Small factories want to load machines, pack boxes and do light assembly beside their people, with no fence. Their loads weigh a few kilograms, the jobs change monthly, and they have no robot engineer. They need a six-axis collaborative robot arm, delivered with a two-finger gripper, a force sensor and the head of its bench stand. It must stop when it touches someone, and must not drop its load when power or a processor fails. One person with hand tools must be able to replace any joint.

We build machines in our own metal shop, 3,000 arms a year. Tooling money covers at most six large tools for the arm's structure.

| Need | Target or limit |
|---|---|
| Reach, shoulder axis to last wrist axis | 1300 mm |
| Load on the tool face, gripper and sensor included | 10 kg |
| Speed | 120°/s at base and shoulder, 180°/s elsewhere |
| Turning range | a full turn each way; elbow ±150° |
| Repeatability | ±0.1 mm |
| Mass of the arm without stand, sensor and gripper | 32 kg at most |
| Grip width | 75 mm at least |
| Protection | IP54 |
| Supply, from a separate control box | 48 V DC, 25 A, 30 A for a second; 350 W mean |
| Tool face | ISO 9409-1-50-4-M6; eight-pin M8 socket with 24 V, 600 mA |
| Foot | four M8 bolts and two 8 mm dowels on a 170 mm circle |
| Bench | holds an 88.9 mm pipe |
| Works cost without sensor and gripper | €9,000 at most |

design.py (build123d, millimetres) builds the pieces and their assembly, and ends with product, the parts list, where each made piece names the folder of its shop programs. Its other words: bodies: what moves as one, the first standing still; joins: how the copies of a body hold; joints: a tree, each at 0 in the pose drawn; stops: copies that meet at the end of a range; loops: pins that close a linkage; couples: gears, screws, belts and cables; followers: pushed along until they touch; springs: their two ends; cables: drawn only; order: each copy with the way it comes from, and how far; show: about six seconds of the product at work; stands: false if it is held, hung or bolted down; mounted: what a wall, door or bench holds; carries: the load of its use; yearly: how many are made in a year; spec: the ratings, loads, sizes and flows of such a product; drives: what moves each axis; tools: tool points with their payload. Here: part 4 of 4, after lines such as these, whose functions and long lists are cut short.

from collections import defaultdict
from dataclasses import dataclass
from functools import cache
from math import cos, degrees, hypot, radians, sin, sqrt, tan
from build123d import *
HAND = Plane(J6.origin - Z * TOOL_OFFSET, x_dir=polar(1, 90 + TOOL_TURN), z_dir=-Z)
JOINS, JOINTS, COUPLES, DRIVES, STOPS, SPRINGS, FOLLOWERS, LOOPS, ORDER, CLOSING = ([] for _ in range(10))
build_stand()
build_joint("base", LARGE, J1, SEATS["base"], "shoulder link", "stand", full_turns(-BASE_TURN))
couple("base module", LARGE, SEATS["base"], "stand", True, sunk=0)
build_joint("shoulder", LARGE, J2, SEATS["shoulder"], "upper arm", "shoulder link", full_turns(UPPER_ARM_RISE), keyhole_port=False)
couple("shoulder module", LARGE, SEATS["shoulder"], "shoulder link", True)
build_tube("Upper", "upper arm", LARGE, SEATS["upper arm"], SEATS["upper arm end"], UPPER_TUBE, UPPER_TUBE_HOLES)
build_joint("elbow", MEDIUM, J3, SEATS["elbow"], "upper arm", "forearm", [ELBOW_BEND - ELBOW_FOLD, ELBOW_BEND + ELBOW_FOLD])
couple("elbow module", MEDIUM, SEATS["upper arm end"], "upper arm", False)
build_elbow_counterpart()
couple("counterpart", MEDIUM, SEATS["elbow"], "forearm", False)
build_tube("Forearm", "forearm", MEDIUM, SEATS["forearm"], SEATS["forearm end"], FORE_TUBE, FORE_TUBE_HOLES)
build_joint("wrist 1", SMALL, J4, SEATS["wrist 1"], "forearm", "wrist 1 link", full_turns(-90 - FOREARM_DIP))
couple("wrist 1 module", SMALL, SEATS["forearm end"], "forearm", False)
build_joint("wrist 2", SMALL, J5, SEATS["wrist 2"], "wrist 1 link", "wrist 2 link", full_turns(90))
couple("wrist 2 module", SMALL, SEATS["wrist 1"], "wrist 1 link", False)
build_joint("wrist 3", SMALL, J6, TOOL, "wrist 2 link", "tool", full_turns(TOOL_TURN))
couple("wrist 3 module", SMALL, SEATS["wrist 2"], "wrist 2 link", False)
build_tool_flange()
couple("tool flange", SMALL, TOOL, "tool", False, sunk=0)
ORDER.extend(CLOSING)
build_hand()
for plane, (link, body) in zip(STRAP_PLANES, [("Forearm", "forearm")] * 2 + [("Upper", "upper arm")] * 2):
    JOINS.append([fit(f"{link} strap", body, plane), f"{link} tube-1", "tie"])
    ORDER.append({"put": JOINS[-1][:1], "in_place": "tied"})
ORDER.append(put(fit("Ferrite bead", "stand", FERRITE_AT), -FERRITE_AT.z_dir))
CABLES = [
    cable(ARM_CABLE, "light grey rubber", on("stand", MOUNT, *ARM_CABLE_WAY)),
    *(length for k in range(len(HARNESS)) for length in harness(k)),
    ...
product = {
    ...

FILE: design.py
    # Stretched level with 10 kg on the flange, of which sensor and gripper are 2, the shoulder carries 247 N m and the elbow 111.
    # That is under the gears' ratings, which are means over a work cycle, and leaves a quarter of each peak for speeding up.
    # Centred 200 mm beyond the flange, the load brings 266 and 131: still under the ratings, but the elbow's peak then leaves little.
    "drives": DRIVES,
    "tools": [{"on": "Tool flange-1", "at": HAND.origin, "payload_kg": 10}],

    # Rails
    #   48 V, 25 A (30 A for a second), earthed extra-low voltage: from the control box's two 600 W supplies, by the grey cable and the gland, then by the red and black wires
    #     from board to board, 2.5 mm2 to the elbow and 1.3 mm2 beyond (10 A, 15 A peak). Shoulder and elbow together would take 26 A at rated torque and full speed; the controller
    #     plans all moves within 25 A. Each board takes its share through a fuse: 20 A in base and shoulder (13.5 A lifting the full load, 15 at rated torque, 18 at peak), 15 A in the
    #     elbow (11 and 13), 7 A in a wrist (3.3 and 4.8), 1 A in the tool. Each drive board has a surge clamp that stands off 54 V and holds 87; all parts on the rail bear 100.
    #   12 V, 1 A: a fused step-down converter on each drive board, for its gate drivers and its brake solenoids. It runs only between 43 and 56 V, and while the second processor permits.
    #   3.3 V, 0.15 A: a second fused step-down converter on each board, for processors, bus transceiver and both encoders.
    #   24 V, 0.6 A: a step-down converter on the tool board, to the M8 socket by the grey lead.
    #   24 V, 1 A: from the control box to gripper and force sensor, each by its black cable outside the arm, with its RS-485 pair.
    # In each joint
    #   Motor (18, 12 or 6 A rms at peak): the board's three-phase bridge, by the orange, brown and blue leads (2.5, 1.3 or 1.3 mm2) and the 30 A plugs.
    #   Two brake solenoids (6 V, 2 W each): each by its own low-side switch and shunt on the board and its two yellow leads. Without power its spring sets its pin.
    #     They pull in one after the other, so that the 12 V bears it. Each pulls in on the full 12 V for 0.2 s,
    #     with 2.1 N at 110 C against 0.9; the switch then chops its current to 0.28 A, which holds with 2.1 N against 1.4 at any temperature, and heats it by 1.4 to 1.9 W.
    #   Motor encoder: the processor's counter input, by the grey cable. Output encoder: its head is soldered to the board, on SPI, and both processors read it.
    #     Calibrated in place, it tells at power-up which of its 101 turns the motor is in (3.6 degrees each); the motor encoder and its index give the fine position.
    #   Bus: RS-485, the white twisted pair, from board to board; on each a TVS array at the plugs clamps both lines.
    # The stop button is on the pendant. The motors first slow the arm; then the control box opens the 48 V. Its 2 ohm braking resistor lies on the arm's side of the contactor,
    # behind a chopper that lives off the rail: it holds the rail at 52 V at most in work, and at 42 V once the contactor has dropped, by a stop or a mains failure. Each board's
    # comparator then shuts its gate drivers and stops the 12 V, whatever its processors do: all six bridges go dead and all six brakes set. No motor generates more than 41 V
    # at full speed, so none feeds the resistor while its clutch slips. A board that loses its fuse or plug while its motor brakes trips likewise at 56 V, and stays off. There is no fan.
    "cables": CABLES,
    # Screws take medium threadlocker, but for those of the lids. Coupling screws are left a turn loose until the twist, and are then
    # tightened through the seam with an open spanner, to 8, 3 and 1.3 N m; each module's wires go through its liner one plug at a time, the bus first, and the grommets
    # are laid round them. Their tails are threaded ahead of each coupling, then plugged in through the guide plate's window and tied down
    "order": ORDER,
    "show": [
        {"move": {"base": 25, "shoulder": 12, "elbow": 8, "wrist 1": 20, "wrist 3": 25, "grip": 43}, "seconds": 1},
        {"move": {"shoulder": -8, "elbow": 5, "wrist 1": -3}, "seconds": 0.8},
        {"move": {"grip": 12}, "seconds": 0.5},
        {"move": {"base": -10, "shoulder": 22, "elbow": 25, "wrist 1": 0, "wrist 2": -60, "wrist 3": 120}, "seconds": 1.2},
        {"move": {"base": -70, "shoulder": -14, "elbow": 18, "wrist 1": 4, "wrist 2": 0, "wrist 3": -45}, "seconds": 1.6},
        {"move": {"grip": 43}, "seconds": 0.5},
        {"move": {"base": 0, "shoulder": 0, "elbow": 0, "wrist 1": 0, "wrist 3": 0, "grip": 0}, "seconds": 1.2},
    ],
    "stands": False,
    "mounted": ["Stand column-1"],
    "carries": [{"on": ["Tool flange-1"], "newtons": 98}],
    # The arm's 29.0 kg, with an estimated 2 kg of sensor, gripper and adapters and 6.3 kg of stand.
    "spec": {"grams": 37300, "volts": 48, "watts": 350, "ip": 54, "mates": [["Tool flange-1", "PCD 50"], ["Base-1", "PCD 170"]]},
}
